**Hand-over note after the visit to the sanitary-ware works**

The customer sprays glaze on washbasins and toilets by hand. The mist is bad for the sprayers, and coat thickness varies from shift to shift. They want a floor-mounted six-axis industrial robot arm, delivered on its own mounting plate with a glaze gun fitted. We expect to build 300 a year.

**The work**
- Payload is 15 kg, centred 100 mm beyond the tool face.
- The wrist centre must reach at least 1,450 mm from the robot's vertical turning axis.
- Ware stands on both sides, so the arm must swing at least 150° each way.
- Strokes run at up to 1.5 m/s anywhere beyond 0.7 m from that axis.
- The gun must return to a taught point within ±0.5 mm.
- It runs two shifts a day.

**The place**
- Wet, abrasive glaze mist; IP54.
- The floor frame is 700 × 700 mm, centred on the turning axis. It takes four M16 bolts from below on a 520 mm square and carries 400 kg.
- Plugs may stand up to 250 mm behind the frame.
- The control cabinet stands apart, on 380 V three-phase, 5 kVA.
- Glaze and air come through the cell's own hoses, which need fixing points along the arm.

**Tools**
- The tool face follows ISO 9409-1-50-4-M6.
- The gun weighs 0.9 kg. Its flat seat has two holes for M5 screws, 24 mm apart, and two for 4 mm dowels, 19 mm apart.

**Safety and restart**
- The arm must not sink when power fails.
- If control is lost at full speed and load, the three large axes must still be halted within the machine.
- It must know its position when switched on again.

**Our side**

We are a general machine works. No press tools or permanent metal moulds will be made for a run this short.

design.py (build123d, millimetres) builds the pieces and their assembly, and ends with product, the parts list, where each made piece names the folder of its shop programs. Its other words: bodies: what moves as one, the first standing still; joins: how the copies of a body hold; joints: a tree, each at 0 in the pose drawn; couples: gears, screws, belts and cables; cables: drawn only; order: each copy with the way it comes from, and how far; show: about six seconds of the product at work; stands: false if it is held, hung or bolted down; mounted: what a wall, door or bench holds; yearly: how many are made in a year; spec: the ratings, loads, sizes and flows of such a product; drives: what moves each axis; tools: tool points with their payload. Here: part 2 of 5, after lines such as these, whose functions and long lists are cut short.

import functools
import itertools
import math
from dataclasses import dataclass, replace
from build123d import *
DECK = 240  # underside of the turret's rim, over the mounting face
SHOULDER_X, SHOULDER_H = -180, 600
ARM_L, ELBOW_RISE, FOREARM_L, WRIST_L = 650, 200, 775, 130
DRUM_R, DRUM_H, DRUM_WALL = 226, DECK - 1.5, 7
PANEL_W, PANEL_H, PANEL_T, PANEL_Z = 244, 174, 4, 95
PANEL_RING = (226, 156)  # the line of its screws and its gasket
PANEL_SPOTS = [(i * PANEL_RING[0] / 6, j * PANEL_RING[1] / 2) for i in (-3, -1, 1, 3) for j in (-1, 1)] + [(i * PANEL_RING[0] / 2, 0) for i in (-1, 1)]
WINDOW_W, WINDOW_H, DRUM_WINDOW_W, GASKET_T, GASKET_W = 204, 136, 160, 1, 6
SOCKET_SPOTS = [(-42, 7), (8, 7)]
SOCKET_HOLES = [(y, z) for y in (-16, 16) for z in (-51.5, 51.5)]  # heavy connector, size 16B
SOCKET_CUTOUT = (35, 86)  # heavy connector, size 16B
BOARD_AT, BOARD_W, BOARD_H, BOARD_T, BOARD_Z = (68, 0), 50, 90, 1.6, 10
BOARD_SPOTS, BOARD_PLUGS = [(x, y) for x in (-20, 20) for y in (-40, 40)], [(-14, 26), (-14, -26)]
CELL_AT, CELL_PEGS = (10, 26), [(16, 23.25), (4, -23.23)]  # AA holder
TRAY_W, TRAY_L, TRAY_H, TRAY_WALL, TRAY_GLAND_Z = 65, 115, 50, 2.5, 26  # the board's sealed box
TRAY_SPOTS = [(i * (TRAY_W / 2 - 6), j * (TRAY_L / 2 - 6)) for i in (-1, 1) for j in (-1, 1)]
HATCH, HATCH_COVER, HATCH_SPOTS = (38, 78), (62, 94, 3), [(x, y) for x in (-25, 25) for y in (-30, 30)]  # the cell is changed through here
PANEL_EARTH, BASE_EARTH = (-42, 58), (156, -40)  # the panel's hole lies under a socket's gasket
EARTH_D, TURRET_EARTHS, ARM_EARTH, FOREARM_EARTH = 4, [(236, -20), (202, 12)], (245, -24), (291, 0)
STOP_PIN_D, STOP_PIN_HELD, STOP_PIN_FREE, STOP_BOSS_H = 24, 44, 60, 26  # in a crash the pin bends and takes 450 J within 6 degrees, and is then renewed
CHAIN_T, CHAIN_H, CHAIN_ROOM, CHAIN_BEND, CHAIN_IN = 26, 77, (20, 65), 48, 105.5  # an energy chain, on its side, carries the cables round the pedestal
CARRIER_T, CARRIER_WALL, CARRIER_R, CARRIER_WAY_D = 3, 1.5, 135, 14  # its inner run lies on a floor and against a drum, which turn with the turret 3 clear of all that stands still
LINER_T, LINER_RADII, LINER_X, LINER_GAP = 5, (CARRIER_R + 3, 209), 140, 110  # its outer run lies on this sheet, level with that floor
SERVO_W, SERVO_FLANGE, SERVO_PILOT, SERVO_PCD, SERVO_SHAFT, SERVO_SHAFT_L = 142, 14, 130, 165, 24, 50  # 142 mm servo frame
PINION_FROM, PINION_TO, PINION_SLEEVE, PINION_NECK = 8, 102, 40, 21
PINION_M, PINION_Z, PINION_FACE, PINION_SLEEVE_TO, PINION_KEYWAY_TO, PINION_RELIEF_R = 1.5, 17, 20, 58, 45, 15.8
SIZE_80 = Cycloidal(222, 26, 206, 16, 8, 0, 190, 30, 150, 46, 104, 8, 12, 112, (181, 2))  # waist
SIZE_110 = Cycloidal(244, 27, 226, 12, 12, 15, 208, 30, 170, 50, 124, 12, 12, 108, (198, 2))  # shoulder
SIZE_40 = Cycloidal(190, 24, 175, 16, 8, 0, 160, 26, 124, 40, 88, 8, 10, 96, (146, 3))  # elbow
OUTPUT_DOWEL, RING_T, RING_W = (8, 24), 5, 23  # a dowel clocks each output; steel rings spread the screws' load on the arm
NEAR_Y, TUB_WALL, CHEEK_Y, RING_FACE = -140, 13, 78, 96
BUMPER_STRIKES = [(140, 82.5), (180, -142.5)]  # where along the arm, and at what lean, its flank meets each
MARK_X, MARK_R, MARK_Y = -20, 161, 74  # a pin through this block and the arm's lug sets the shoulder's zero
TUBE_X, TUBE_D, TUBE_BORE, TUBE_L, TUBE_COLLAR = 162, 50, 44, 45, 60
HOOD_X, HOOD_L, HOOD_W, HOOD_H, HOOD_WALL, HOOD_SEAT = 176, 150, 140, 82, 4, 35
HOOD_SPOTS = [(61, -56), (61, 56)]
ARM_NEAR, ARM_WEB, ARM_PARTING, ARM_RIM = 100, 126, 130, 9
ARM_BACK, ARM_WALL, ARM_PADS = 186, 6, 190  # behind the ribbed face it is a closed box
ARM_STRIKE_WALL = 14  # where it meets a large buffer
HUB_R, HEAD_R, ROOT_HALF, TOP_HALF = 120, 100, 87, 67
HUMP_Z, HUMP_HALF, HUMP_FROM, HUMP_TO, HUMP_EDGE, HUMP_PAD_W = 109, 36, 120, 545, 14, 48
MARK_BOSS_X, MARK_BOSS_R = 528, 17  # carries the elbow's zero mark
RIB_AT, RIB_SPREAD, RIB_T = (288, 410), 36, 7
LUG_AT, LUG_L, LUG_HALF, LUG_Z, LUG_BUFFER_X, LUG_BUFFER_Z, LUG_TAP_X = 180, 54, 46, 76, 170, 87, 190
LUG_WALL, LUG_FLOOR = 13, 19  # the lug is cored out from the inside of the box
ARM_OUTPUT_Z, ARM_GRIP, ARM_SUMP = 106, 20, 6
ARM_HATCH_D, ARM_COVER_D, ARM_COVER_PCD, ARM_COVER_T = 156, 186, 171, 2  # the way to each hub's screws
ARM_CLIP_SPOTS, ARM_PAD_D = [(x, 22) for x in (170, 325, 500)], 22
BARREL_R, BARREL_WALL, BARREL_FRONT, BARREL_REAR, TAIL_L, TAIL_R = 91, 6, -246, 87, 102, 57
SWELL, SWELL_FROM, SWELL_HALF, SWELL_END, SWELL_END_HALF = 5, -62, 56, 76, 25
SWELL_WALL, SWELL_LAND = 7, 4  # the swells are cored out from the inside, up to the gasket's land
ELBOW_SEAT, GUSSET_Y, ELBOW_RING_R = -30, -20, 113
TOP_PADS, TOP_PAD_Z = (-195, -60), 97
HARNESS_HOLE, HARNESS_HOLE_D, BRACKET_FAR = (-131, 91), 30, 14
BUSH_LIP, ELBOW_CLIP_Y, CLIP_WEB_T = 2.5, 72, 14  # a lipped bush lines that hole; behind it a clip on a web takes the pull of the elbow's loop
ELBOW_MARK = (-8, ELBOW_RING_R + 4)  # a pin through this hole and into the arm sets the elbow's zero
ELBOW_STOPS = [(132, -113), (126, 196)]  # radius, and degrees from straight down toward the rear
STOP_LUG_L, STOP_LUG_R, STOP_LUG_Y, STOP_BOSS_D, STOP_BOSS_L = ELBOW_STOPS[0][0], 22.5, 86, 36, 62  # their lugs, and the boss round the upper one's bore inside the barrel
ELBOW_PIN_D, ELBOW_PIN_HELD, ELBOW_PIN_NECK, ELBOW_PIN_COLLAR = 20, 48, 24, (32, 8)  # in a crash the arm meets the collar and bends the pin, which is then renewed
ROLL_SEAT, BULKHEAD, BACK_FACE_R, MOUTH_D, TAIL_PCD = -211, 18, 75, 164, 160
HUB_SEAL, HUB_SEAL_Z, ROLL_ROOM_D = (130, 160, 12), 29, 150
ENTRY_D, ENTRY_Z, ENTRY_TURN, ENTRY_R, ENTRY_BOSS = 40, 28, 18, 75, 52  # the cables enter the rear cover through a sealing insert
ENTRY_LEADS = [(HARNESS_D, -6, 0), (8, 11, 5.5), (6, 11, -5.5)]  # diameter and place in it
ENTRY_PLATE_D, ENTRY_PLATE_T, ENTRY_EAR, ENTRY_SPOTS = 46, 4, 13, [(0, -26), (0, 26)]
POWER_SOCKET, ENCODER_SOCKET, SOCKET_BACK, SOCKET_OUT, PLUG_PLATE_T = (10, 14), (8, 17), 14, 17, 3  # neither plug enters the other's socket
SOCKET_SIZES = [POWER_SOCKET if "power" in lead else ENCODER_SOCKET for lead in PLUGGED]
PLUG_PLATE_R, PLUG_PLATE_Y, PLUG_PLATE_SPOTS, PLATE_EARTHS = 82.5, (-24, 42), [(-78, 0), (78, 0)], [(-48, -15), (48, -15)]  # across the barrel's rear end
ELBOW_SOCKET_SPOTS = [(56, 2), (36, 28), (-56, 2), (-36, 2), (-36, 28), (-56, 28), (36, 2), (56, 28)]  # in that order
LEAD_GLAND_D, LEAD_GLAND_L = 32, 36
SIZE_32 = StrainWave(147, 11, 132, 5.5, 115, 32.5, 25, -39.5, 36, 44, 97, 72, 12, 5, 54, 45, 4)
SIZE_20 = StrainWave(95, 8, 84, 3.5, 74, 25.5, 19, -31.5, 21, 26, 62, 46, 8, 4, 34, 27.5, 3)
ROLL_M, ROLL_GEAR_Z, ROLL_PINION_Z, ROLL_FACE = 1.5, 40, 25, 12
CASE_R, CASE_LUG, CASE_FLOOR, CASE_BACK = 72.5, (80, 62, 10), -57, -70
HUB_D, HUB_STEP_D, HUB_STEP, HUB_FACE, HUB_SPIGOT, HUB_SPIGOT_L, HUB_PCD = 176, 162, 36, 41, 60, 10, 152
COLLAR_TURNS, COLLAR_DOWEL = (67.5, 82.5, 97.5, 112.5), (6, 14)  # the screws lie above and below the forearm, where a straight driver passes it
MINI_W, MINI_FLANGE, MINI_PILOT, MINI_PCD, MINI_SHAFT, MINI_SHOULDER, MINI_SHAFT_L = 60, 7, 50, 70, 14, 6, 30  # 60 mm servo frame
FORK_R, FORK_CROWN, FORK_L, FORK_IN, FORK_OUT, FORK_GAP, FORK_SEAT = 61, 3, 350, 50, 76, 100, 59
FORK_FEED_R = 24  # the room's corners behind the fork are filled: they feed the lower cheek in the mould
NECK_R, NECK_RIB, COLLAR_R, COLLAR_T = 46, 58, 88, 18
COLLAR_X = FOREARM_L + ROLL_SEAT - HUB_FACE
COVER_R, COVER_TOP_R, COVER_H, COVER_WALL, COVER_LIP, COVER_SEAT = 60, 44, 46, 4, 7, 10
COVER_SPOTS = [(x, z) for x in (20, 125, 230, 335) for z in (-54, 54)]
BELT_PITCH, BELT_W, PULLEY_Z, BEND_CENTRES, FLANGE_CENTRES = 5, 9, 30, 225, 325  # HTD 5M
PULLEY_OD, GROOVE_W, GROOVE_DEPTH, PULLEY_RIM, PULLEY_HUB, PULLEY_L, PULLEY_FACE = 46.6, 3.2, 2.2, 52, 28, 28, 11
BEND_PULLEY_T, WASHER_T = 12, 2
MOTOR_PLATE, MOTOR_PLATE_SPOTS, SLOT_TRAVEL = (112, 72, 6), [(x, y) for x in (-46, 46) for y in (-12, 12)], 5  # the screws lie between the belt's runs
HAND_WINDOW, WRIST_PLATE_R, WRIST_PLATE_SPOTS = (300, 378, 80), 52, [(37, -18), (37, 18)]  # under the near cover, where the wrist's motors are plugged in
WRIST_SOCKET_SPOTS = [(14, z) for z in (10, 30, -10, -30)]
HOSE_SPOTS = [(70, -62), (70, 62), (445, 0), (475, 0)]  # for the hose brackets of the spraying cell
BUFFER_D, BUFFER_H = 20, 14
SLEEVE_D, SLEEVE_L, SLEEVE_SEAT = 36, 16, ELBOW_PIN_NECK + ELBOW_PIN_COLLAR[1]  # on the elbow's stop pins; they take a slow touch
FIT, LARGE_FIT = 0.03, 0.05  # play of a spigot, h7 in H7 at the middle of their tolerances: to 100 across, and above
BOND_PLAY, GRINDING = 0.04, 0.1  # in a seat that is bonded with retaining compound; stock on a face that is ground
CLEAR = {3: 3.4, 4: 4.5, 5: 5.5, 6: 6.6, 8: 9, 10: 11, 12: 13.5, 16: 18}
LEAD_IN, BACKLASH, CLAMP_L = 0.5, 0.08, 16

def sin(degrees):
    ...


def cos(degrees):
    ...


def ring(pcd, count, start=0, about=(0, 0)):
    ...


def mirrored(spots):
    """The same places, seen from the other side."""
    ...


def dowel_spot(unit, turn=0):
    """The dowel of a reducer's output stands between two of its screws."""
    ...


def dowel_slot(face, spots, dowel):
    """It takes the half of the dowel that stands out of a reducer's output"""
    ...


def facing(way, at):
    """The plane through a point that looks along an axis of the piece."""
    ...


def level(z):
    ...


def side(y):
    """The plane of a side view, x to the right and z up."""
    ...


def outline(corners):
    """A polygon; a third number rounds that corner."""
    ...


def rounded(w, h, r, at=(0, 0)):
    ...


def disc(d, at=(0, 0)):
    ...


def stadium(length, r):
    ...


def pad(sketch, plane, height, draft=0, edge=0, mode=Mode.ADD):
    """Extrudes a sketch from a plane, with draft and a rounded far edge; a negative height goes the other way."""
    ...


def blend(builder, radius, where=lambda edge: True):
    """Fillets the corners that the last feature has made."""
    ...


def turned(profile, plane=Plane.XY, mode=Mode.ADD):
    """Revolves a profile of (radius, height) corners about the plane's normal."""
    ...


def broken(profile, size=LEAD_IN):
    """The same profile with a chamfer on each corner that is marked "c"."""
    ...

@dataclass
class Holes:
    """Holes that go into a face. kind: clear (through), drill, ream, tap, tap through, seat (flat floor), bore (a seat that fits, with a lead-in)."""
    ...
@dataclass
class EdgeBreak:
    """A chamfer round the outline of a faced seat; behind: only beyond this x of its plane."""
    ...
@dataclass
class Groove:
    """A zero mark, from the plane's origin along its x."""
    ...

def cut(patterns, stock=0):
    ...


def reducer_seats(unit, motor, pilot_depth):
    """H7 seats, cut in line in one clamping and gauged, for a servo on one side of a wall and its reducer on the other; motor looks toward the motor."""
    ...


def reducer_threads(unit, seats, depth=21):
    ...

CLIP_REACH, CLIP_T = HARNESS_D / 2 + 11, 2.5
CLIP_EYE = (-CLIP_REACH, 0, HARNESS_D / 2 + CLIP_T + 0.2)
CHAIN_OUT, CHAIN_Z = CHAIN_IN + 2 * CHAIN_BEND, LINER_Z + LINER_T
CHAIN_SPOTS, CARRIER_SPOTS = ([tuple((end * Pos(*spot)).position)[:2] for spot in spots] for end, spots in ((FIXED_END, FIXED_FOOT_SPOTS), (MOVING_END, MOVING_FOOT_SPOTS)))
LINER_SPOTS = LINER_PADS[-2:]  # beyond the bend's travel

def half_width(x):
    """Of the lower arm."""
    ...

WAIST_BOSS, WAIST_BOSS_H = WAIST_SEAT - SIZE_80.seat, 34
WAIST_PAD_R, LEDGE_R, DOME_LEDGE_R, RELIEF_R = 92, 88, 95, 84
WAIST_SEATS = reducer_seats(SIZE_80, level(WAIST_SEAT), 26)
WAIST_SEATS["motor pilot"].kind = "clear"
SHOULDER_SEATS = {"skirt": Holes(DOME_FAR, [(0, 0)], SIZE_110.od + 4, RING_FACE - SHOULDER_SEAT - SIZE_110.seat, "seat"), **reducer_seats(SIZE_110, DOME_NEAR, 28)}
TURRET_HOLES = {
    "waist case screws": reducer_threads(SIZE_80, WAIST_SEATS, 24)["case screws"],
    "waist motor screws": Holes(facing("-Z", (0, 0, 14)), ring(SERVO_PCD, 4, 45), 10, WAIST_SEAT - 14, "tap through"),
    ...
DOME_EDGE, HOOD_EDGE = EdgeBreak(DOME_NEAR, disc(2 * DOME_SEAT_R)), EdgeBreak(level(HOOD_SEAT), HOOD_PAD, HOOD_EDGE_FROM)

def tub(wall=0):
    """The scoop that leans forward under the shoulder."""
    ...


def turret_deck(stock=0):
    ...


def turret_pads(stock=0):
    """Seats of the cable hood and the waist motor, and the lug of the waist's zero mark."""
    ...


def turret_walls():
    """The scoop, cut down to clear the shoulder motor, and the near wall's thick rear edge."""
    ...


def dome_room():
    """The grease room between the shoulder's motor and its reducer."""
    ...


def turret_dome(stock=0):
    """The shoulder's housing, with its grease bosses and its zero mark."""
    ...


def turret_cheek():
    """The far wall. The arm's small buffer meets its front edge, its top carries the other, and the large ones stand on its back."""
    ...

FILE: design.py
@functools.cache
def turret_casting(stock=0):
    with BuildPart() as turret:
        add(turret_deck(stock))
        add(turret_walls())
        blend(turret, 6)
        add(turret_cheek())
        add(turret_pads(stock))
        add(turret_dome(stock))
        pad(rounded(14, 240, 5, (SHOULDER_X + 26, 140)), side(CHEEK_Y + 4), CHEEK_Y + 34, 0, 4)  # the rib under the dome
        add(pad(rounded(160, 230, 0, (SHOULDER_X - 54, 135)), side(LUG_Z - 6), 12, mode=Mode.PRIVATE) & tub(TUB_WALL / 2))  # and the web before it
        add(dome_room(), mode=Mode.SUBTRACT)
        relief = turned([(0, 190), (RELIEF_R, 190, 8), (RELIEF_R, 306, 8), (0, 306)], mode=Mode.PRIVATE)  # the waist motor is lifted out through here
        add(relief.split(side(CHEEK_Y)), mode=Mode.SUBTRACT)
        for seats in (WAIST_SEATS, SHOULDER_SEATS):
            for name, seat in seats.items():
                Holes(seat.on, seat.spots, seat.d, seat.depth + 2 * stock * (name == "motor pilot"), seat.kind).cut(stock)
    return turret.part


def make_turret():
    with BuildPart() as turret:
        add(turret_casting())
        cut(TURRET_HOLES)
        DOME_EDGE.cut()
        HOOD_EDGE.cut()
    return turret.part


HOOD_HOLES = {"screws": Holes(level(HOOD_H - 7), HOOD_SPOTS, CLEAR[6], HOOD_H - 7), "head seats": Holes(level(HOOD_H), HOOD_SPOTS, 11, 7, "seat")}
HOOD_GATES = [((-HOOD_L / 2, -24), (30, 70)), ((-4, HOOD_W / 2), (40, 30))]  # ways out for the leads and the harness
HOOD_GATE_H = 76


def hood_body():
    return pad(rounded(HOOD_L, HOOD_W, 15), level(0), HOOD_H, 1.5, 7, Mode.PRIVATE)


def hood_room():
    """The inside, with a pillar for each screw in its rear corners."""
    x, y = HOOD_L / 2 - HOOD_WALL, HOOD_W / 2 - HOOD_WALL
    u, v = HOOD_SPOTS[1][0] - 7, HOOD_SPOTS[1][1] - 7
    half = [(x, v, 5), (u, v, 7), (u, y, 5), (-x, y, 11)]
    return pad(outline(half + [(a, -b, r) for a, b, r in half[::-1]]), level(0), HOOD_H - HOOD_WALL, 1.5, 2.5, Mode.PRIVATE)


def hood_gates():
    return [pad(rounded(*size, 0, at), level(0), HOOD_GATE_H, 2, 8, Mode.PRIVATE) for at, size in HOOD_GATES]


def make_cable_hood():
    with BuildPart() as hood:
        add(hood_body())
        add([hood_room(), *hood_gates()], mode=Mode.SUBTRACT)
        cut(HOOD_HOLES)
    return hood.part


# ======== Lower arm

ARM_ENDS = ((0, SIZE_110, HUB_R), (ARM_L, SIZE_40, HEAD_R))
ARM_SEAT_Z = ARM_OUTPUT_Z + ARM_GRIP
ARM_BORES = {f"pilot {x}": Holes(facing("-Z", (x, 0, ARM_NEAR)), [(0, 0)], unit.out_d, ARM_OUTPUT_Z - ARM_NEAR, "bore") for x, unit, _ in ARM_ENDS}
RING_SEATS = {f"ring seat {x}": Holes(level(ARM_SEAT_Z + 2), [(x, 0)], unit.out_pcd + RING_W + 2, 2, "seat", inner=unit.out_pcd - RING_W - 2) for x, unit, _ in ARM_ENDS}
ARM_COVER_SPOTS = ring(ARM_COVER_PCD, 6, 30)
ARM_PAD_EDGES = [EdgeBreak(level(ARM_PADS), disc(ARM_PAD_D - 0.5, spot)) for spot in (*ARM_CLIP_SPOTS, ARM_EARTH)]
ARM_HOLES = {
    "shoulder screws": Holes(facing("-Z", (0, 0, ARM_OUTPUT_Z)), SIZE_110.output_spots(), CLEAR[12], ARM_GRIP),
    "elbow screws": Holes(facing("-Z", (ARM_L, 0, ARM_OUTPUT_Z)), SIZE_40.output_spots(), CLEAR[10], ARM_GRIP),
    **{f"dowel {x}": dowel_slot(facing("-Z", (x, 0, ARM_OUTPUT_Z)), mirrored(dowel_spot(unit)), OUTPUT_DOWEL) for x, unit, _ in ARM_ENDS},
    "grease ways": Holes(level(ARM_SEAT_Z + 2), [(0, 0), (ARM_L, 0)], 10, ARM_SEAT_Z + 2 - ARM_OUTPUT_Z - ARM_SUMP, "tap through", pitch=1),
    "plug seats": Holes(level(ARM_SEAT_Z + 2), [(0, 0), (ARM_L, 0)], 20, 2, "seat"),
    "zero mark": Holes(facing("-Z", (0, 0, LUG_Z)), [(math.hypot(MARK_X, MARK_R), 0)], 6, 14, "drill"),
    "lug thread": Holes(facing("-Z", (0, 0, LUG_Z)), [(LUG_TAP_X, 0)], 5, 10, "tap"),
    "elbow mark": Holes(facing("-Z", (0, 0, ARM_NEAR)), [(ARM_L - math.hypot(*ELBOW_MARK), 0)], 8, 16, "drill"),
    "earth screw": Holes(level(ARM_PADS), [ARM_EARTH], 4, ARM_PADS - ARM_BACK + ARM_WALL, "tap through"),
    "buffer": Holes(facing("-Y", (LUG_BUFFER_X, -LUG_HALF, LUG_BUFFER_Z)), [(0, 0)], 6, 12, "tap"),
    "buffer seat": Holes(facing("-Y", (LUG_BUFFER_X, -LUG_HALF, LUG_BUFFER_Z)), [(0, 0)], BUFFER_D + 1, 0, "seat", above=4),
    "cover screws": Holes(level(ARM_PADS), [(x + u, v) for x, *_ in ARM_ENDS for u, v in ARM_COVER_SPOTS], 5, ARM_PADS - ARM_BACK + ARM_WALL, "tap through"),
    "clip screws": Holes(level(ARM_PADS), ARM_CLIP_SPOTS, 6, ARM_PADS - ARM_BACK + ARM_WALL, "tap through")}


def arm_outline(inset=0):
    with BuildSketch() as sketch:
        Polygon(*[(x, way * (half_width(x) - inset)) for x, way in ((0, -1), (ARM_L, -1), (ARM_L, 1), (0, 1))], align=None)
        for x, _, r in ARM_ENDS:
            with Locations((x, 0)):
                Circle(r - inset)
        fillet(sketch.vertices().filter_by(lambda v: 20 < v.X < ARM_L - 20), 70 + inset)
    return sketch.sketch


def arm_pocket():
    """The sunk field between the rims and the two hubs."""
    with BuildSketch() as sketch:
        Polygon(*[(x, way * (half_width(x) - ARM_RIM - 2)) for x, way in ((0, -1), (ARM_L, -1), (ARM_L, 1), (0, 1))], align=None)
        for x, _, r in ARM_ENDS:
            with Locations((x, 0)):
                Circle(r + 14, mode=Mode.SUBTRACT)
        fillet(sketch.vertices(), 6)
    return sketch.sketch


def arm_rib(x):
    """A band over the hump that forks toward each rim."""
    band, far = 13, half_width(x) - 3
    quarter = [(0, far - 40, 3), (RIB_SPREAD - RIB_T, far), (RIB_SPREAD + 2, far), (band, 26, 20)]
    upper = [(-u, v, *r) for u, v, *r in quarter[:0:-1]] + quarter
    return outline([(x + u, v, *r) for u, v, *r in upper] + [(x - u, -v, *r) for u, v, *r in upper])


def hump(half, grow):
    return rounded(HUMP_TO - HUMP_FROM + grow, 2 * half, 12, ((HUMP_FROM + HUMP_TO) / 2, 0)).wire()


def arm_room():
    """The inside of the box, open through a hatch behind each hub"""
    floor = ARM_WEB + 8
    with BuildPart() as room:
        pad(arm_outline(ARM_WALL + 1.5), level(floor + 8), -8, 2, 4)
        pad(arm_outline(ARM_WALL + 1.5), level(floor + 8), ARM_BACK - ARM_WALL - floor - 8, 2, 4)
        for x, unit, _ in ARM_ENDS:
            turned([(0, ARM_SEAT_Z + 2), (unit.out_pcd / 2 + 16, ARM_SEAT_Z + 2, 4), (unit.out_pcd / 2 + 23, ARM_SEAT_Z + 10), (0, ARM_SEAT_Z + 10)], facing("+Z", (x, 0, 0)))
            pad(disc(ARM_HATCH_D, (x, 0)), level(ARM_BACK - ARM_WALL - 1), ARM_PADS - ARM_BACK + ARM_WALL + 5)
        for x, lean in BUMPER_STRIKES:
            way, inside = math.copysign(1, lean), half_width(x) - ARM_STRIKE_WALL - 1
            pad(outline([(x - 50, way * (inside + 14)), (x - 34, way * inside, 12), (x + 34, way * inside, 12), (x + 50, way * (inside + 14))]), level(floor), ARM_BACK - floor, mode=Mode.SUBTRACT)
        add(Solid.make_loft([hump(HUMP_HALF + 15, -110).moved(Pos(25, 0, ARM_WEB + 9)), hump(HUMP_HALF - 3, -150).moved(Pos(25, 0, HUMP_Z + 8))], ruled=True))
        length, width = LUG_L + 6 - 2 * LUG_WALL, 2 * (LUG_HALF - LUG_WALL)
        pad(rounded(length, width, 10, (LUG_AT, 0)), level(floor + 1), LUG_Z + LUG_FLOOR - floor - 1, 3, 5)
        pad(rounded(2 * length, width - 4, 6, (LUG_AT + length, 0)), level(floor + 1), HUMP_Z + 8 - floor - 1, 3, 4)  # and opens into the hump
        pad(rounded(HUMP_PAD_W - 2, HUMP_PAD_W - 2, 4, (sum(RIB_AT) / 2, 0)), level(HUMP_Z + 9), -3, 15)  # the wall stays even behind the hump's pad
    return room.part


def arm_body(stock=0):
    swell = [(HUMP_HALF + 20, ARM_WEB + 2), (HUMP_HALF, HUMP_Z, HUMP_EDGE)]
    with BuildPart() as arm:
        pad(arm_outline(), level(ARM_PARTING), ARM_NEAR - ARM_PARTING, 2, 4)
        pad(arm_outline(), level(ARM_PARTING), ARM_BACK - ARM_PARTING, 2, 4)
        for spot, d in (*(((x, 0), ARM_COVER_D + 1) for x, *_ in ARM_ENDS), *((spot, ARM_PAD_D) for spot in (*ARM_CLIP_SPOTS, ARM_EARTH))):
            pad(disc(d, spot), level(ARM_BACK - 1), ARM_PADS - ARM_BACK + 1 + stock, 3)
        pad(arm_pocket(), level(ARM_NEAR), ARM_WEB - ARM_NEAR, 3, 4, Mode.SUBTRACT)
        pad(outline(swell + [(-y, *rest) for y, *rest in swell[::-1]]), facing("+X", (HUMP_FROM - 15, 0, 0)), HUMP_TO - HUMP_FROM + 30)
        for x in RIB_AT:
            pad(arm_rib(x), level(ARM_WEB + 1), HUMP_Z - ARM_WEB - 6, 2, 1.5)
            blend(arm, 2)
        pad(rounded(HUMP_PAD_W, HUMP_PAD_W, 4, (sum(RIB_AT) / 2, 0)), level(HUMP_Z + 1), -3, 15)
        pad(stadium(30, MARK_BOSS_R), facing("+Z", (MARK_BOSS_X, 0, HUMP_Z + 1)), ARM_NEAR - HUMP_Z - 1, 5, 2)
        pad(rounded(LUG_L + 6, 2 * LUG_HALF + 5, 10, (LUG_AT, 0)), level(ARM_WEB + 1), LUG_Z - ARM_WEB - 1, 2, 4)
        blend(arm, 3)
        for x, unit, _ in ARM_ENDS:  # a sump for the reducer's grease
            pad(disc(unit.out_pcd - 44, (x, 0)), level(ARM_NEAR), ARM_OUTPUT_Z + ARM_SUMP - ARM_NEAR, 8, 4, Mode.SUBTRACT)
    return arm.part


def make_lower_arm():
    with BuildPart() as arm:
        add(arm_body())
        add(arm_room(), mode=Mode.SUBTRACT)
        cut(ARM_BORES)
        cut(RING_SEATS)
        cut(ARM_HOLES)
        for edge in ARM_PAD_EDGES:
            edge.cut()
    return arm.part


# ======== Elbow housing and its rear cover

ROLL_AXIS = Plane(origin=(ROLL_SEAT, 0, ELBOW_RISE), x_dir=(0, 0, 1), z_dir=(-1, 0, 0))
BARREL_END = facing("+X", (BARREL_REAR, 0, ELBOW_RISE))
ELBOW_SEATS = {"skirt": Holes(facing("+Y", (0, RING_FACE, 0)), [(0, 0)], SIZE_40.od + 4, RING_FACE - ELBOW_SEAT - SIZE_40.seat, "seat"), **reducer_seats(SIZE_40, side(ELBOW_SEAT), 30)}
ROLL_SEATS = {"mouth": Holes(ROLL_AXIS.offset(ROLL_SEAT - BARREL_FRONT), [(0, 0)], MOUTH_D, ROLL_SEAT - BARREL_FRONT - HUB_SEAL_Z, "seat"),
              "seal seat": Holes(ROLL_AXIS.offset(HUB_SEAL_Z), [(0, 0)], *HUB_SEAL[1:], "bore"),
              "roll room": Holes(ROLL_AXIS.offset(HUB_SEAL_Z - HUB_SEAL[2]), [(0, 0)], ROLL_ROOM_D, HUB_SEAL_Z - HUB_SEAL[2], "seat"),
              "roll pilot": Holes(ROLL_AXIS, [(0, 0)], SIZE_32.body, BULKHEAD, "bore")}
BARREL_MARK = Groove(facing("-Y", (BARREL_FRONT, -BARREL_R - 5, ELBOW_RISE)), 28)
ROLL_SCREWS = ring(SIZE_32.pcd, 12, 15)
ROLL_THROUGH = ROLL_SCREWS[1::3]
ELBOW_STOP_SPOTS = [(r * sin(a), -r * cos(a)) for r, a in ELBOW_STOPS]
ELBOW_PLUGS, BRACKET_BOTTOM = [(-28, 10), (28, 10)], -92
CLIP_WEB = [(HARNESS_HOLE[0] + CLIP_EYE[2] + x, z, 3) for x, z in ((-1.5, 102), (CLIP_WEB_T + 1.5, 102), (CLIP_WEB_T + 1.5, 170), (-1.5, 170))]  # at the parting, before its draft
CLIP_WEB_DRAFT = math.degrees(math.atan(1.5 / ELBOW_CLIP_Y))
CLIP_WEB_FACE = Plane(origin=(HARNESS_HOLE[0] + CLIP_EYE[2], ELBOW_CLIP_Y, HARNESS_HOLE[1] + CLIP_REACH), x_dir=(0, 0, 1), z_dir=(-cos(CLIP_WEB_DRAFT), sin(CLIP_WEB_DRAFT), 0))
ELBOW_HOLES = {
    **reducer_threads(SIZE_40, ELBOW_SEATS),
    "roll screws": Holes(ROLL_AXIS, [s for s in ROLL_SCREWS if s not in ROLL_THROUGH], 5, BULKHEAD, "tap through"),
    "gear case screws": Holes(ROLL_AXIS, ROLL_THROUGH, CLEAR[5], BULKHEAD),
    "cover screws": Holes(BARREL_END, ring(TAIL_PCD, 4, 45), 5, 14, "tap"),
    "plate screws": Holes(BARREL_END, PLUG_PLATE_SPOTS, 4, 11, "tap"),
    "stops": Holes(facing("+Y", (0, STOP_LUG_Y, 0)), mirrored(ELBOW_STOP_SPOTS), ELBOW_PIN_D, ELBOW_PIN_HELD, "ream"),
    "harness": Holes(facing("+Y", (0, BRACKET_FAR, 0)), mirrored([HARNESS_HOLE]), HARNESS_HOLE_D, BRACKET_FAR - GUSSET_Y + 10, "seat", above=10),
    "far lip": Holes(facing("+Y", (0, BRACKET_FAR - 1, 0)), mirrored([HARNESS_HOLE]), HARNESS_HOLE_D + 2 * BUSH_LIP + 1, 0, "seat", above=12),
    "clip screw": Holes(CLIP_WEB_FACE, [(0, 0)], 6, CLIP_WEB_T + 0.5, "tap through"),
    "zero mark": Holes(facing("+Y", (0, RING_FACE, 0)), [ELBOW_MARK], 8, RING_FACE),
    "pad screws": Holes(level(ELBOW_RISE + TOP_PAD_Z), [(x, y) for x in TOP_PADS for y in (-33, 33)], 6, 8, "tap"),
    "plug seats": Holes(facing("-Z", (0, 0, BRACKET_BOTTOM + 2)), ELBOW_PLUGS, 16, 0, "seat", above=4),
    "plugs": Holes(facing("-Z", (0, 0, BRACKET_BOTTOM + 2)), ELBOW_PLUGS, 10, 40, "tap through", pitch=1)}


def barrel_profile(grow, front, rear):
    return [(0, front), (BARREL_R + grow, front), (BARREL_R + grow, rear), (0, rear)]


def barrel_room(stock=0):
    """The inside of the barrel behind its bulkhead, with the bosses of the rear cover, the plug plate and the upper stop."""
    inner, wall = BARREL_R - BARREL_WALL, ROLL_SEAT + BULKHEAD - BARREL_REAR
    with BuildPart() as room:
        turned([(0, wall + stock), (BACK_FACE_R, wall + stock), (BACK_FACE_R, wall - 2), (inner, wall - 2, 4), (inner, 5), (0, 5)], BARREL_END)
        front, deep = SWELL_FROM - BARREL_REAR - 3, BARREL_R + SWELL - SWELL_WALL
        relief = turned([(0, front), (inner - 1, front), (deep, front + 8), (deep, -SWELL_LAND - 8), (inner - 1, -SWELL_LAND), (0, -SWELL_LAND)], BARREL_END, Mode.PRIVATE)
        for way in (-1, 1):
            add(relief & pad(rounded(300, 2 * SWELL_HALF - 8, 0, (0, ELBOW_RISE)), side(way * 55), -way * 50, 10, mode=Mode.PRIVATE))
        for angle in (0, 180, *range(45, 360, 90)):
            pad(stadium(12, 6.5), Plane(BARREL_END.location * Rot(0, 0, angle) * Pos(TAIL_PCD / 2, 0, 5)), -35, 0, 5, Mode.SUBTRACT)
        case_way = pad(disc(2 * CASE_R + 3), BARREL_END, wall, mode=Mode.PRIVATE)  # the gear case goes in past the stop's boss
        add(pad(disc(STOP_BOSS_D, ELBOW_STOP_SPOTS[1]), side(STOP_LUG_Y), STOP_BOSS_L, 2, 4, Mode.PRIVATE) - case_way, mode=Mode.SUBTRACT)
    return room.part


def elbow_body(stock=0):
    """The outside, drafted both ways from the middle plane."""
    front = SWELL_FROM - BARREL_REAR
    bracket = [(-215, 124), (-84, -18, 30), (-84, BRACKET_BOTTOM, 16), (96, BRACKET_BOTTOM, 12), (96, 60, 60), (70, 124)]
    with BuildPart() as body:
        turned(barrel_profile(0, BARREL_FRONT - BARREL_REAR - stock, stock), BARREL_END)
        for way in (-1, 1):
            swell = pad(rounded(300, 2 * SWELL_HALF + 8, 0, (0, ELBOW_RISE)), side(way * 55), -way * 50, 10, mode=Mode.PRIVATE)
            add(swell & turned([(0, front - 7), (BARREL_R - 1, front - 7), (BARREL_R + SWELL, front + 2, 3), (BARREL_R + SWELL, stock), (0, stock)], BARREL_END, Mode.PRIVATE))
            for x in TOP_PADS:
                pad(outline([(x - 12, ELBOW_RISE + 66), (x + 12, ELBOW_RISE + 66), (x + 12, ELBOW_RISE + TOP_PAD_Z + 2, 3), (x - 12, ELBOW_RISE + TOP_PAD_Z + 2, 3)]), side(0), -way * 44, 1.5, 1.5)
        if not stock:
            pad(rounded(300, 100, 0, (-130, 0)), level(ELBOW_RISE + TOP_PAD_Z), 5, mode=Mode.SUBTRACT)
        pad(rounded(22, 12, 3, (BARREL_FRONT + 14, ELBOW_RISE)), side(-BARREL_R + 6), 11, 8, 1.5)  # zero mark of the roll
        add(pad(outline(bracket), side(0), -GUSSET_Y, 2, 6, Mode.PRIVATE) + pad(outline(bracket), side(0), -BRACKET_FAR, 2, 4, Mode.PRIVATE))
        blend(body, 8)
        pad(rounded(SERVO_W + 12, SERVO_W + 12, 14), side(GUSSET_Y + 2), GUSSET_Y + 2 - ELBOW_SEAT + stock, 12)
        blend(body, 3)
        with BuildSketch() as boss:
            Circle(ELBOW_RING_R + 2)
            add(rounded(50, 28, 0, (ELBOW_MARK[0], -ELBOW_RING_R)))
            fillet([v for v in boss.vertices() if abs(math.hypot(v.X, v.Y) - ELBOW_RING_R - 2) < 0.01 and v.X < 100 or v.Y < -ELBOW_RING_R - 10], 6)
        with BuildPart() as drum:
            pad(boss.sketch, side(0), -RING_FACE, 1.2)
            for _, angle in ELBOW_STOPS:
                pad(stadium(STOP_LUG_L, STOP_LUG_R), Plane(side(0).location * Rot(0, 0, angle - 90)), -STOP_LUG_Y, 1.2)
                blend(drum, 2.5, lambda edge: edge.center().Y > 1)
        pad(outline(CLIP_WEB), side(0), -ELBOW_CLIP_Y - 11, CLIP_WEB_DRAFT, 1)
        pad(disc(HARNESS_HOLE_D + 2 * BUSH_LIP + 1, HARNESS_HOLE), side(GUSSET_Y + 1), 8, -5, mode=Mode.SUBTRACT)  # seat of the bush's near lip
    return body.part


def elbow_room():
    """The grease room between the elbow's motor and its reducer."""
    return turned([(0, 5), (SERVO_PILOT / 2 - 3, 5), (SERVO_PILOT / 2 - 3, -22), (68, -34), (99, -36, 8), (99, -61, 8), (69, -62), (69, -80), (0, -80)], side(ELBOW_SEAT), Mode.PRIVATE)


@functools.cache
def elbow_casting(stock=0):
    with BuildPart() as elbow:
        add(elbow_body(stock))
        add([barrel_room(stock), elbow_room()], mode=Mode.SUBTRACT)
        cut(ELBOW_SEATS, stock)
        cut(ROLL_SEATS, stock)
        pad(disc(SIZE_32.body - 2 * stock), ROLL_AXIS, -BULKHEAD - stock, mode=Mode.SUBTRACT)
    return elbow.part


def make_elbow_housing():
    with BuildPart() as elbow:
        add(elbow_casting())
        cut(ELBOW_HOLES)
        BARREL_MARK.cut()
    return elbow.part


TAIL_SEAT = 12
TAIL_HOLES = {"screws": Holes(facing("-Z", (0, 0, 0)), ring(TAIL_PCD, 4, 45), CLEAR[5], TAIL_SEAT), "head seats": Holes(level(TAIL_SEAT + 2), ring(TAIL_PCD, 4, 45), 9.5, 2, "seat")}
ENTRY = Plane(Rot(0, 0, -90 - ENTRY_TURN) * Pos(ENTRY_R, 0, ENTRY_Z) * Rot(0, 90, 0) * Rot(0, 0, 180))  # looks outward, its x to the rear
ENTRY_HOLES = {"plate seat": Holes(ENTRY, [(0, 0)], ENTRY_PLATE_D + 2, 0, "seat", above=BARREL_R - ENTRY_R), "ear seats": Holes(ENTRY, ENTRY_SPOTS, ENTRY_EAR + 3, 0, "seat", above=BARREL_R - ENTRY_R),
               "insert": Holes(ENTRY, [(0, 0)], ENTRY_D, CLAMP_L, "seat"), "shoulder": Holes(ENTRY.offset(-CLAMP_L), [(0, 0)], ENTRY_D - 5, 4, "seat"), "plate screws": Holes(ENTRY, ENTRY_SPOTS, 4, 10, "tap")}


def tail_profile(grow):
    return [(0, 0), (BARREL_R + grow, 0), (BARREL_R + grow - 0.2, 6, 14), (TAIL_R + grow, TAIL_L + grow, 5), (0, TAIL_L + grow)]


def tail_room():
    with BuildPart() as room:
        turned([(0, 0), (BARREL_R - 6, 0), (TAIL_R - 4, TAIL_L - 5, 6), (0, TAIL_L - 5)])
        for angle in range(45, 360, 90):
            pad(stadium(14, 9), Plane(Rot(0, 0, angle) * Pos(TAIL_PCD / 2, 0)), 70, -2, mode=Mode.SUBTRACT)
        pad(stadium(ENTRY_Z + 10, ENTRY_BOSS / 2), Plane(ENTRY.location * Pos(0, 0, -CLAMP_L - 3) * Rot(0, 0, 180)), 40, mode=Mode.SUBTRACT)  # the boss of the cables' entry
        pad(rounded(ENTRY_Z + 20, 2 * ENTRY_SPOTS[1][1] + ENTRY_EAR, 6, (-ENTRY_Z / 2 - 3, 0)), ENTRY.offset(-CLAMP_L - 1), 40, mode=Mode.SUBTRACT)  # and of its plate's screws
    return room.part


def tail_body():
    """x points to the robot's far side, y up and z to the rear."""
    swell = [(-SWELL_HALF - 1, -10), (SWELL_HALF + 1, -10), (SWELL_HALF, 4), (SWELL_END_HALF, SWELL_END, 6), (-SWELL_END_HALF, SWELL_END, 6), (-SWELL_HALF, 4)]
    with BuildPart() as tail:
        turned(tail_profile(0))
        add(pad(outline(swell), facing("+X", (-110, 0, 0)), 220, mode=Mode.PRIVATE) & turned(tail_profile(SWELL), mode=Mode.PRIVATE))
        for angle in range(45, 360, 90):  # scallops for the screw heads
            pad(stadium(14, 5.5), Plane(Rot(0, 0, angle) * Pos(TAIL_PCD / 2, 0, TAIL_SEAT + 2)), 70, -1.5, mode=Mode.SUBTRACT)
    return tail.part


def make_rear_cover():
    with BuildPart() as tail:
        add(tail_body())
        add(tail_room(), mode=Mode.SUBTRACT)
        cut(ENTRY_HOLES)
        cut(TAIL_HOLES)
    return tail.part


# ======== Forearm and its covers

FORK_SIDES = {"near": ("-Y", -1, BEND_CENTRES), "far": ("+Y", 1, FLANGE_CENTRES)}
FORK_SEATS, FOREARM_HOLES = {}, {}
for name, (way, sign, centres) in FORK_SIDES.items():
    face, seat = facing(way, (0, sign * FORK_OUT, 0)), facing(way, (0, sign * FORK_SEAT, 0))
    FORK_SEATS[f"{name} recess"] = Holes(face, [(0, 0)], SIZE_20.od + 1, FORK_OUT - FORK_SEAT, "seat")
    FORK_SEATS[f"{name} pilot"] = Holes(seat, [(0, 0)], SIZE_20.body, FORK_SEAT - FORK_IN, "bore")
    FOREARM_HOLES[f"{name} ring"] = Holes(seat, ring(SIZE_20.pcd, 12 if name == "near" else 6), 3, FORK_SEAT - FORK_IN, "tap through")
    FOREARM_HOLES[f"{name} cover"] = Holes(face, COVER_SPOTS, 4, 10, "tap")
    FOREARM_HOLES[f"{name} plate"] = Holes(face, [(centres + x, z) for x, z in MOTOR_PLATE_SPOTS], 5, 11, "tap through")
COLLAR_FACE = facing("+X", (COLLAR_X, 0, 0))
FORK_SEATS["spigot"] = Holes(COLLAR_FACE, [(0, 0)], HUB_SPIGOT, COLLAR_T, "bore")
COLLAR_SPOTS = [(HUB_PCD / 2 * cos(turn), way * HUB_PCD / 2 * sin(turn)) for way in (1, -1) for turn in COLLAR_TURNS]
FOREARM_HOLES["collar screws"] = Holes(COLLAR_FACE, COLLAR_SPOTS, CLEAR[6], COLLAR_T)
FOREARM_HOLES["collar dowel"] = Holes(COLLAR_FACE, [(HUB_PCD / 2, 0)], COLLAR_DOWEL[0], COLLAR_DOWEL[1] - 5, "ream")
FOREARM_HOLES["plug plate"] = Holes(side(-FORK_OUT), [(FORK_L + x, z) for x, z in WRIST_PLATE_SPOTS], 4, 8.5, "tap")
FOREARM_HOLES["earth screw"] = Holes(side(-FORK_OUT), [FOREARM_EARTH], 4, 11, "tap through")
FOREARM_HOLES["cheek hose brackets"] = Holes(level(FORK_R + 1), HOSE_SPOTS[:2], 6, 9, "tap")
FOREARM_HOLES["neck hose brackets"] = Holes(level(NECK_RIB), HOSE_SPOTS[2:], 6, 9, "tap")
COLLAR_MARK = Groove(facing("-Y", (COLLAR_X - COLLAR_T - 2, -COLLAR_R, 0)), COLLAR_T + 4)
FORK_MARK = Groove(Plane(Pos(0, 2 - FORK_IN, FORK_R + 1) * Rot(0, 0, -90)), 16)
FOREARM_EDGES = {**{name: EdgeBreak(FORK_SEATS[f"{name} recess"].on, stadium(FORK_L, FORK_R)) for name in FORK_SIDES}, "collar": EdgeBreak(COLLAR_FACE, disc(2 * COLLAR_R))}

def hand_window(grow=0):
    front, rear, height = HAND_WINDOW
    return rounded(rear - front + grow, height + grow, 6, ((front + rear) / 2, 0))


def forearm_room():
    """The motors' room with its windows, the neck's bore and the gap of the fork."""
    with BuildPart() as room:
        with BuildPart() as bay:
            pad(outline([(FORK_GAP + 9, -55, FORK_FEED_R), (FORK_L + 55, -55, 54), (FORK_L + 55, 55, 54), (FORK_GAP + 9, 55, FORK_FEED_R)]), side(FORK_OUT - 11), 2 * FORK_OUT - 22)
            fillet([e for e in bay.edges() if abs(e.center().Y) > 60], 11)
        turned([(0, -COLLAR_T + 1), (HUB_SPIGOT / 2 - 4, -COLLAR_T + 1), (NECK_R - 7, -COLLAR_T - 10), (NECK_R - 7, FORK_L - COLLAR_X), (0, FORK_L - COLLAR_X)], COLLAR_FACE)
        for way, sign, centres in FORK_SIDES.values():
            pad(rounded(MINI_W + 10, 79, 5, (centres, 7.5)), side(sign * 50), -sign * 35)
            pad(rounded(FORK_GAP, 88, 12, (FORK_GAP / 2, 0)), side(sign * (FORK_OUT + 4)), sign * (FORK_OUT - FORK_SEAT), 3, 4)  # a pocket in each cheek
        pad(hand_window(), side(-50), 35)
        pad(outline([(-80, -FORK_IN), (FORK_GAP, -FORK_IN, 10), (FORK_GAP, FORK_IN, 10), (-80, FORK_IN)]), level(-80), 160)
    return room.part


def neck_section():
    """A tube with a broad rib above and below, and a narrow one on each side."""
    with BuildSketch() as section:
        Circle(NECK_R)
        add(outline([(-24, 0), (-20, -NECK_RIB, 6), (20, -NECK_RIB, 6), (24, 0), (20, NECK_RIB, 6), (-20, NECK_RIB, 6)]))
        add(outline([(-NECK_RIB, -11, 5), (0, -14), (NECK_RIB, -11, 5), (NECK_RIB, 11, 5), (0, 14), (-NECK_RIB, 11, 5)]))
        fillet(section.vertices().filter_by(lambda v: abs(math.hypot(v.X, v.Y) - NECK_R) < 0.01), 5)
    return section.sketch


def forearm_body(stock=0):
    with BuildPart() as body:
        for way in (-1, 1):
            pad(stadium(FORK_L, FORK_R + FORK_CROWN), side(0), way * (FORK_OUT + stock), math.degrees(math.atan(FORK_CROWN / FORK_OUT)))
        turned([(0, stock), (COLLAR_R, stock), (COLLAR_R, -COLLAR_T, 4), (0, -COLLAR_T)], COLLAR_FACE)
        pad(neck_section(), facing("+X", (FORK_L, 0, 0)), COLLAR_X - FORK_L - 8)
        blend(body, 5)
    return body.part


@functools.cache
def forearm_casting(stock=0):
    with BuildPart() as forearm:
        add(forearm_body(stock))
        add(forearm_room(), mode=Mode.SUBTRACT)
        for name, seat in FORK_SEATS.items():
            Holes(seat.on, seat.spots, seat.d, seat.depth + 2 * stock * (seat.kind == "bore"), seat.kind).cut(stock)
    return forearm.part


def make_forearm():
    with BuildPart() as forearm:
        add(forearm_casting())
        cut(FOREARM_HOLES)
        for edge in FOREARM_EDGES.values():
            edge.cut()
        COLLAR_MARK.cut()
        FORK_MARK.cut()
    return forearm.part


COVER_HOLES = {"screws": Holes(facing("-Z", (0, 0, 0)), COVER_SPOTS, CLEAR[4], COVER_SEAT), "head seats": Holes(level(COVER_SEAT), COVER_SPOTS, 8, 0, "seat", above=25)}


COVER_SLOPE = math.degrees(math.atan((COVER_R - 2 - COVER_TOP_R) / (COVER_H - COVER_LIP)))


def cover_body():
    with BuildPart() as cover:
        pad(stadium(FORK_L, COVER_R), level(0), COVER_LIP, 2, 1.5)
        pad(stadium(FORK_L, COVER_R - 2), level(COVER_LIP), COVER_H - COVER_LIP, COVER_SLOPE, 6)
    return cover.part


def cover_room():
    with BuildPart() as room:
        pad(stadium(FORK_L, COVER_R - 5), level(0), COVER_H - COVER_WALL, COVER_SLOPE - 2, 4)
        for x, y in COVER_SPOTS:
            pad(rounded(14, 24, 6.5, (x, y + math.copysign(5, y))), level(0), COVER_H, -2, mode=Mode.SUBTRACT)
    return room.part


def make_side_cover():
    with BuildPart() as cover:
        add(cover_body())
        add(cover_room(), mode=Mode.SUBTRACT)
        cut(COVER_HOLES)
    return cover.part


# ======== Sheet pieces

def shifted(spots, by):
    return [(x + by[0], y + by[1]) for x, y in spots]


PANEL_HOLES = {"socket screws": Holes(level(PANEL_T), [s for at in SOCKET_SPOTS for s in shifted(SOCKET_HOLES, at)], 4, PANEL_T, "tap through"),
               "hatch screws": Holes(level(PANEL_T), shifted(HATCH_SPOTS, BOARD_AT), 4, PANEL_T, "tap through"),
               "earth screw": Holes(level(PANEL_T), [PANEL_EARTH], 4, PANEL_T, "tap through")}


def pierced(shape, spots, d):
    with BuildSketch() as sketch:
        add(shape)
        with Locations(*spots):
            Circle(d / 2, mode=Mode.SUBTRACT)
    return sketch.sketch


def panel_blank():
    with BuildSketch() as sketch:
        add(pierced(pierced(rounded(PANEL_W, PANEL_H, 8), PANEL_SPOTS, CLEAR[5]), shifted(TRAY_SPOTS, BOARD_AT), CLEAR[4]))
        add(rounded(*HATCH, 6, BOARD_AT), mode=Mode.SUBTRACT)
        with Locations(*SOCKET_SPOTS):
            RectangleRounded(*SOCKET_CUTOUT, 2, mode=Mode.SUBTRACT)
    return sketch.sketch


def make_connector_panel():
    with BuildPart() as panel:
        extrude(panel_blank(), amount=PANEL_T)
        cut(PANEL_HOLES)
    return panel.part


def band_gasket(w, h, r, spots, screw, eye):
    """A band round an opening, narrow enough for its screws to squeeze, with an eye at each."""
    with BuildPart() as gasket:
        with BuildSketch():
            RectangleRounded(w + 2 * GASKET_W, h + 2 * GASKET_W, r + GASKET_W)
            RectangleRounded(w, h, r, mode=Mode.SUBTRACT)
            with Locations(*spots):
                Circle(eye / 2)
                Circle(CLEAR[screw] / 2, mode=Mode.SUBTRACT)
        extrude(amount=GASKET_T)
    return gasket.part


def make_panel_gasket():
    return band_gasket(PANEL_RING[0] - GASKET_W, PANEL_RING[1] - GASKET_W, 12, PANEL_SPOTS, 5, 16)


def make_battery_cover():
    with BuildPart() as cover:
        extrude(pierced(rounded(*HATCH_COVER[:2], 8), HATCH_SPOTS, CLEAR[4]), amount=HATCH_COVER[2])
    return cover.part


def make_battery_cover_gasket():
    return band_gasket(*(size - 2 * GASKET_W for size in HATCH_COVER[:2]), 2, HATCH_SPOTS, 4, 10.5)


def make_battery_box_gasket():
    with BuildPart() as gasket:
        extrude(pierced(rounded(TRAY_W, TRAY_L, 6), TRAY_SPOTS, CLEAR[4]), amount=GASKET_T)
        extrude(rounded(TRAY_W - 8, TRAY_L - 24, 4), amount=GASKET_T, mode=Mode.SUBTRACT)
    return gasket.part


def make_side_gasket():
    with BuildPart() as gasket:
        with BuildSketch():
            add(stadium(FORK_L, COVER_R))
            add(stadium(FORK_L, COVER_R - GASKET_W), mode=Mode.SUBTRACT)
            with Locations(*COVER_SPOTS):
                Circle(5.8)
                Circle(CLEAR[4] / 2, mode=Mode.SUBTRACT)
        extrude(amount=GASKET_T)
    return gasket.part


def make_rear_gasket():
    with BuildPart() as gasket:
        with BuildSketch():
            Circle(BARREL_R - 0.5)
            Circle(BARREL_R - BARREL_WALL, mode=Mode.SUBTRACT)
            with PolarLocations(TAIL_PCD / 2, 4, 45):
                Circle(6.5)
                Circle(CLEAR[5] / 2, mode=Mode.SUBTRACT)
        extrude(amount=GASKET_T)
    return gasket.part


def make_entry_plate():
    """Its opening follows the three cables, so that it bears on all the rubber round them"""
    (d, *sleeve), (lead, x, y), _ = ENTRY_LEADS
    with BuildPart() as plate:
        with BuildSketch() as sketch:
            Circle(ENTRY_PLATE_D / 2)
            SlotCenterToCenter(math.dist(*ENTRY_SPOTS), ENTRY_EAR, rotation=90)
            fillet(sketch.vertices().filter_by(lambda v: 0 < abs(v.Y) < ENTRY_PLATE_D / 2), 3)
            with Locations(*ENTRY_SPOTS):
                Circle(CLEAR[4] / 2, mode=Mode.SUBTRACT)
            add([disc(d + 2, tuple(sleeve)), rounded(2 * (lead + 2), 2 * y + lead + 2, lead / 2 + 1, (x - lead / 2 - 1, 0))], mode=Mode.SUBTRACT)
        extrude(amount=ENTRY_PLATE_T)
    return plate.part


def make_arm_cover():
    with BuildPart() as cover:
        extrude(pierced(disc(ARM_COVER_D), ARM_COVER_SPOTS, CLEAR[5]), amount=ARM_COVER_T)
    return cover.part


def screw_ring(unit):
    with BuildPart() as clamp:
        extrude(pierced(disc(unit.out_pcd + RING_W) - disc(unit.out_pcd - RING_W), unit.output_spots(), unit.out_m + 1), amount=RING_T)
    return clamp.part


def make_shoulder_screw_ring():
    return screw_ring(SIZE_110)


def make_elbow_screw_ring():
    return screw_ring(SIZE_40)


def make_chain_liner():
    gap = [(LINER_X, LINER_GAP), (LINER_X, DRUM_R), (DRUM_R, DRUM_R)]
    with BuildPart() as liner:
        with BuildSketch():
            add(pierced(disc(2 * LINER_RADII[1]), LINER_SPOTS + CHAIN_SPOTS, 7))
            Circle(LINER_RADII[0], mode=Mode.SUBTRACT)
            add(outline([(0, 0), *gap, *mirrored(gap)[::-1]]), mode=Mode.SUBTRACT)  # passes the stop's shelf
        extrude(amount=LINER_T)
    return liner.part


# The chain's carrier: driver, drum and floor are stitch-welded in a jig, from the inside, so that no bead stands in the chain's way
CARRIER_BORE = 2 * (CHAIN_IN - CHAIN_T / 2 - CARRIER_WALL)
DRIVER_Z = DECK + WAIST_BOSS - SIZE_80.flange - CARRIER_T
CARRIER_H = DRIVER_Z - CHAIN_Z
CARRIER_HOLES = {"end screws": Holes(level(CARRIER_T), CARRIER_SPOTS, 5, CARRIER_T, "tap through")}


def make_chain_driver():
    """The carrier hangs by this ring from the screws of the waist reducer's case."""
    with BuildPart() as driver:
        extrude(pierced(disc(SIZE_80.od + 4) - disc(CARRIER_BORE), SIZE_80.case_spots, CLEAR[SIZE_80.case_m]), amount=CARRIER_T)
    return driver.part


def make_chain_drum():
    with BuildPart() as drum:
        extrude(disc(CARRIER_BORE + 2 * CARRIER_WALL) - disc(CARRIER_BORE), amount=CARRIER_H)
    return drum.part


def chain_floor_blank():
    """The case's screws and their driver pass through its holes."""
    return pierced(disc(2 * CARRIER_R) - disc(CARRIER_BORE), SIZE_80.case_spots, CARRIER_WAY_D)


def make_chain_floor():
    with BuildPart() as floor:
        extrude(chain_floor_blank(), amount=CARRIER_T)
        cut(CARRIER_HOLES)
    return floor.part


PLUG_PLATE_HOLES = {"earth screws": Holes(level(PLUG_PLATE_T), PLATE_EARTHS, 4, PLUG_PLATE_T, "tap through")}


def elbow_plug_blank():
    low, high = PLUG_PLATE_Y
    with BuildSketch() as sketch:
        add(pierced(disc(2 * PLUG_PLATE_R), PLUG_PLATE_SPOTS, CLEAR[4]))
        add(rounded(2 * BARREL_R, high - low, 0, (0, (high + low) / 2)), mode=Mode.INTERSECT)
        Circle(LEAD_GLAND_D / 2 + 0.25, mode=Mode.SUBTRACT)
        for spot, (width, length) in zip(ELBOW_SOCKET_SPOTS, SOCKET_SIZES):
            with Locations(spot):
                Rectangle(width + 0.3, length + 0.3, mode=Mode.SUBTRACT)
    return sketch.sketch


def make_elbow_plug_plate():
    with BuildPart() as plate:
        extrude(elbow_plug_blank(), amount=PLUG_PLATE_T)
        cut(PLUG_PLATE_HOLES)
    return plate.part


def make_wrist_plug_plate():
    with BuildPart() as plate:
        with BuildSketch():
            add(pierced(disc(2 * WRIST_PLATE_R), WRIST_PLATE_SPOTS, CLEAR[4]))
            add(rounded(WRIST_PLATE_R, 90, 0, (WRIST_PLATE_R / 2 - 2, 0)), mode=Mode.INTERSECT)
            for spot, (width, length) in zip(WRIST_SOCKET_SPOTS, SOCKET_SIZES):
                with Locations(spot):
                    Rectangle(length + 0.3, width + 0.3, mode=Mode.SUBTRACT)
        extrude(amount=PLUG_PLATE_T)
    return plate.part


MOTOR_PLATE_HOLES = {"pilot": Holes(level(MOTOR_PLATE[2]), [(0, 0)], MINI_PILOT + 0.4, MOTOR_PLATE[2]),
                     "motor screws": Holes(level(MOTOR_PLATE[2]), ring(MINI_PCD, 4, 45), 4, MOTOR_PLATE[2], "tap through")}


def motor_plate_blank():
    with BuildSketch() as sketch:
        RectangleRounded(*MOTOR_PLATE[:2], 6)
        Circle(MOTOR_PLATE_HOLES["pilot"].d / 2, mode=Mode.SUBTRACT)
        with Locations(*MOTOR_PLATE_SPOTS):  # the belt is tensioned in these slots
            SlotCenterToCenter(SLOT_TRAVEL, CLEAR[5], mode=Mode.SUBTRACT)
    return sketch.sketch


def make_motor_plate():
    with BuildPart() as plate:
        extrude(motor_plate_blank(), amount=MOTOR_PLATE[2])
        MOTOR_PLATE_HOLES["motor screws"].cut()
    return plate.part


def make_pulley_flange():
    with BuildPart() as flange:
        extrude(pierced(disc(PULLEY_RIM), [(0, 0)], 5.2), amount=WASHER_T)
    return flange.part


def make_pinion_washer():
    with BuildPart() as washer:
        extrude(pierced(disc(24), [(0, 0)], 5.2), amount=WASHER_T)
    return washer.part


def make_battery_board():
    with BuildPart() as board:
        extrude(pierced(pierced(rounded(BOARD_W, BOARD_H, 0), BOARD_SPOTS, 3.2), CELL_PEGS, 2.64), amount=BOARD_T)
    return board.part


# ======== Turned pieces: each profile is (radius, height), and "c" marks a chamfer

GUARD_TUBE = broken([(TUBE_BORE / 2, 4, "c"), (TUBE_COLLAR / 2, 4, "c"), (TUBE_COLLAR / 2, 0), ((TUBE_D - BOND_PLAY) / 2, 0),
                     ((TUBE_D - BOND_PLAY) / 2, -TUBE_L, "c"), (TUBE_BORE / 2, -TUBE_L, "c")], 1)
STOP_PIN = broken([(0, -STOP_PIN_HELD), ((STOP_PIN_D - BOND_PLAY) / 2, -STOP_PIN_HELD, "c"), ((STOP_PIN_D - BOND_PLAY) / 2, STOP_PIN_FREE, "c"), (0, STOP_PIN_FREE)], 1)
STOP_PIN_HOLES = {"puller thread": Holes(level(STOP_PIN_FREE), [(0, 0)], 8, 10, "tap")}
ELBOW_PIN_R, ELBOW_PIN_END = (ELBOW_PIN_D - BOND_PLAY) / 2, SLEEVE_SEAT + SLEEVE_L
ELBOW_PIN = broken([(0, -ELBOW_PIN_HELD), (ELBOW_PIN_R, -ELBOW_PIN_HELD, "c"), (ELBOW_PIN_R, ELBOW_PIN_NECK, 2), (ELBOW_PIN_COLLAR[0] / 2, ELBOW_PIN_NECK, "c"),
                    (ELBOW_PIN_COLLAR[0] / 2, SLEEVE_SEAT, "c"), (ELBOW_PIN_R, SLEEVE_SEAT), (ELBOW_PIN_R, ELBOW_PIN_END, "c"), (0, ELBOW_PIN_END)], 1)
ELBOW_PIN_HOLES = {"puller thread": Holes(level(ELBOW_PIN_END), [(0, 0)], 8, 10, "tap")}
PINION_TIP = PINION_M * (PINION_Z / 2 + 1)
PINION_BLANK = broken([(SERVO_SHAFT / 2 + 0.01, PINION_FROM, "c"), (PINION_SLEEVE / 2, PINION_FROM, "c"), (PINION_SLEEVE / 2, PINION_SLEEVE_TO, "c"), (PINION_NECK / 2, PINION_SLEEVE_TO, 2),
                       (PINION_NECK / 2, PINION_TO - PINION_FACE - 4), (PINION_TIP, PINION_TO - PINION_FACE), (PINION_TIP, PINION_TO, "c"), (CLEAR[8] / 2, PINION_TO), (CLEAR[8] / 2, SERVO_SHAFT_L),
                       (SERVO_SHAFT / 2 + 0.01, SERVO_SHAFT_L), (SERVO_SHAFT / 2 + 0.01, SERVO_SHAFT_L - 0.5), (PINION_RELIEF_R, SERVO_SHAFT_L - 0.5), (PINION_RELIEF_R, PINION_KEYWAY_TO), (SERVO_SHAFT / 2 + 0.01, PINION_KEYWAY_TO)])
ROLL_GEAR_TIP, ROLL_PINION_TIP, ROLL_PINION_HUB, ROLL_PINION_L = ROLL_M * (ROLL_GEAR_Z / 2 + 1), ROLL_M * (ROLL_PINION_Z / 2 + 1), 10, 24.3
ROLL_GEAR_BLANK = broken([(16, -3), (SIZE_32.bore / 2 - FIT / 2, -3, "c"), (SIZE_32.bore / 2 - FIT / 2, 0), (ROLL_GEAR_TIP, 0, "c"), (ROLL_GEAR_TIP, ROLL_FACE, "c"), (16, ROLL_FACE, "c")])
ROLL_GEAR_HOLES = {"screws": Holes(level(ROLL_FACE), ring(SIZE_32.in_pcd, 6), CLEAR[4], ROLL_FACE)}
ROLL_PINION_BLANK = broken([(MINI_SHAFT / 2 + 0.01, 0, "c"), (13, 0, "c"), (13, ROLL_PINION_HUB), (ROLL_PINION_TIP, ROLL_PINION_HUB, "c"), (ROLL_PINION_TIP, ROLL_PINION_L, "c"), (MINI_SHAFT / 2 + 0.01, ROLL_PINION_L, "c")])
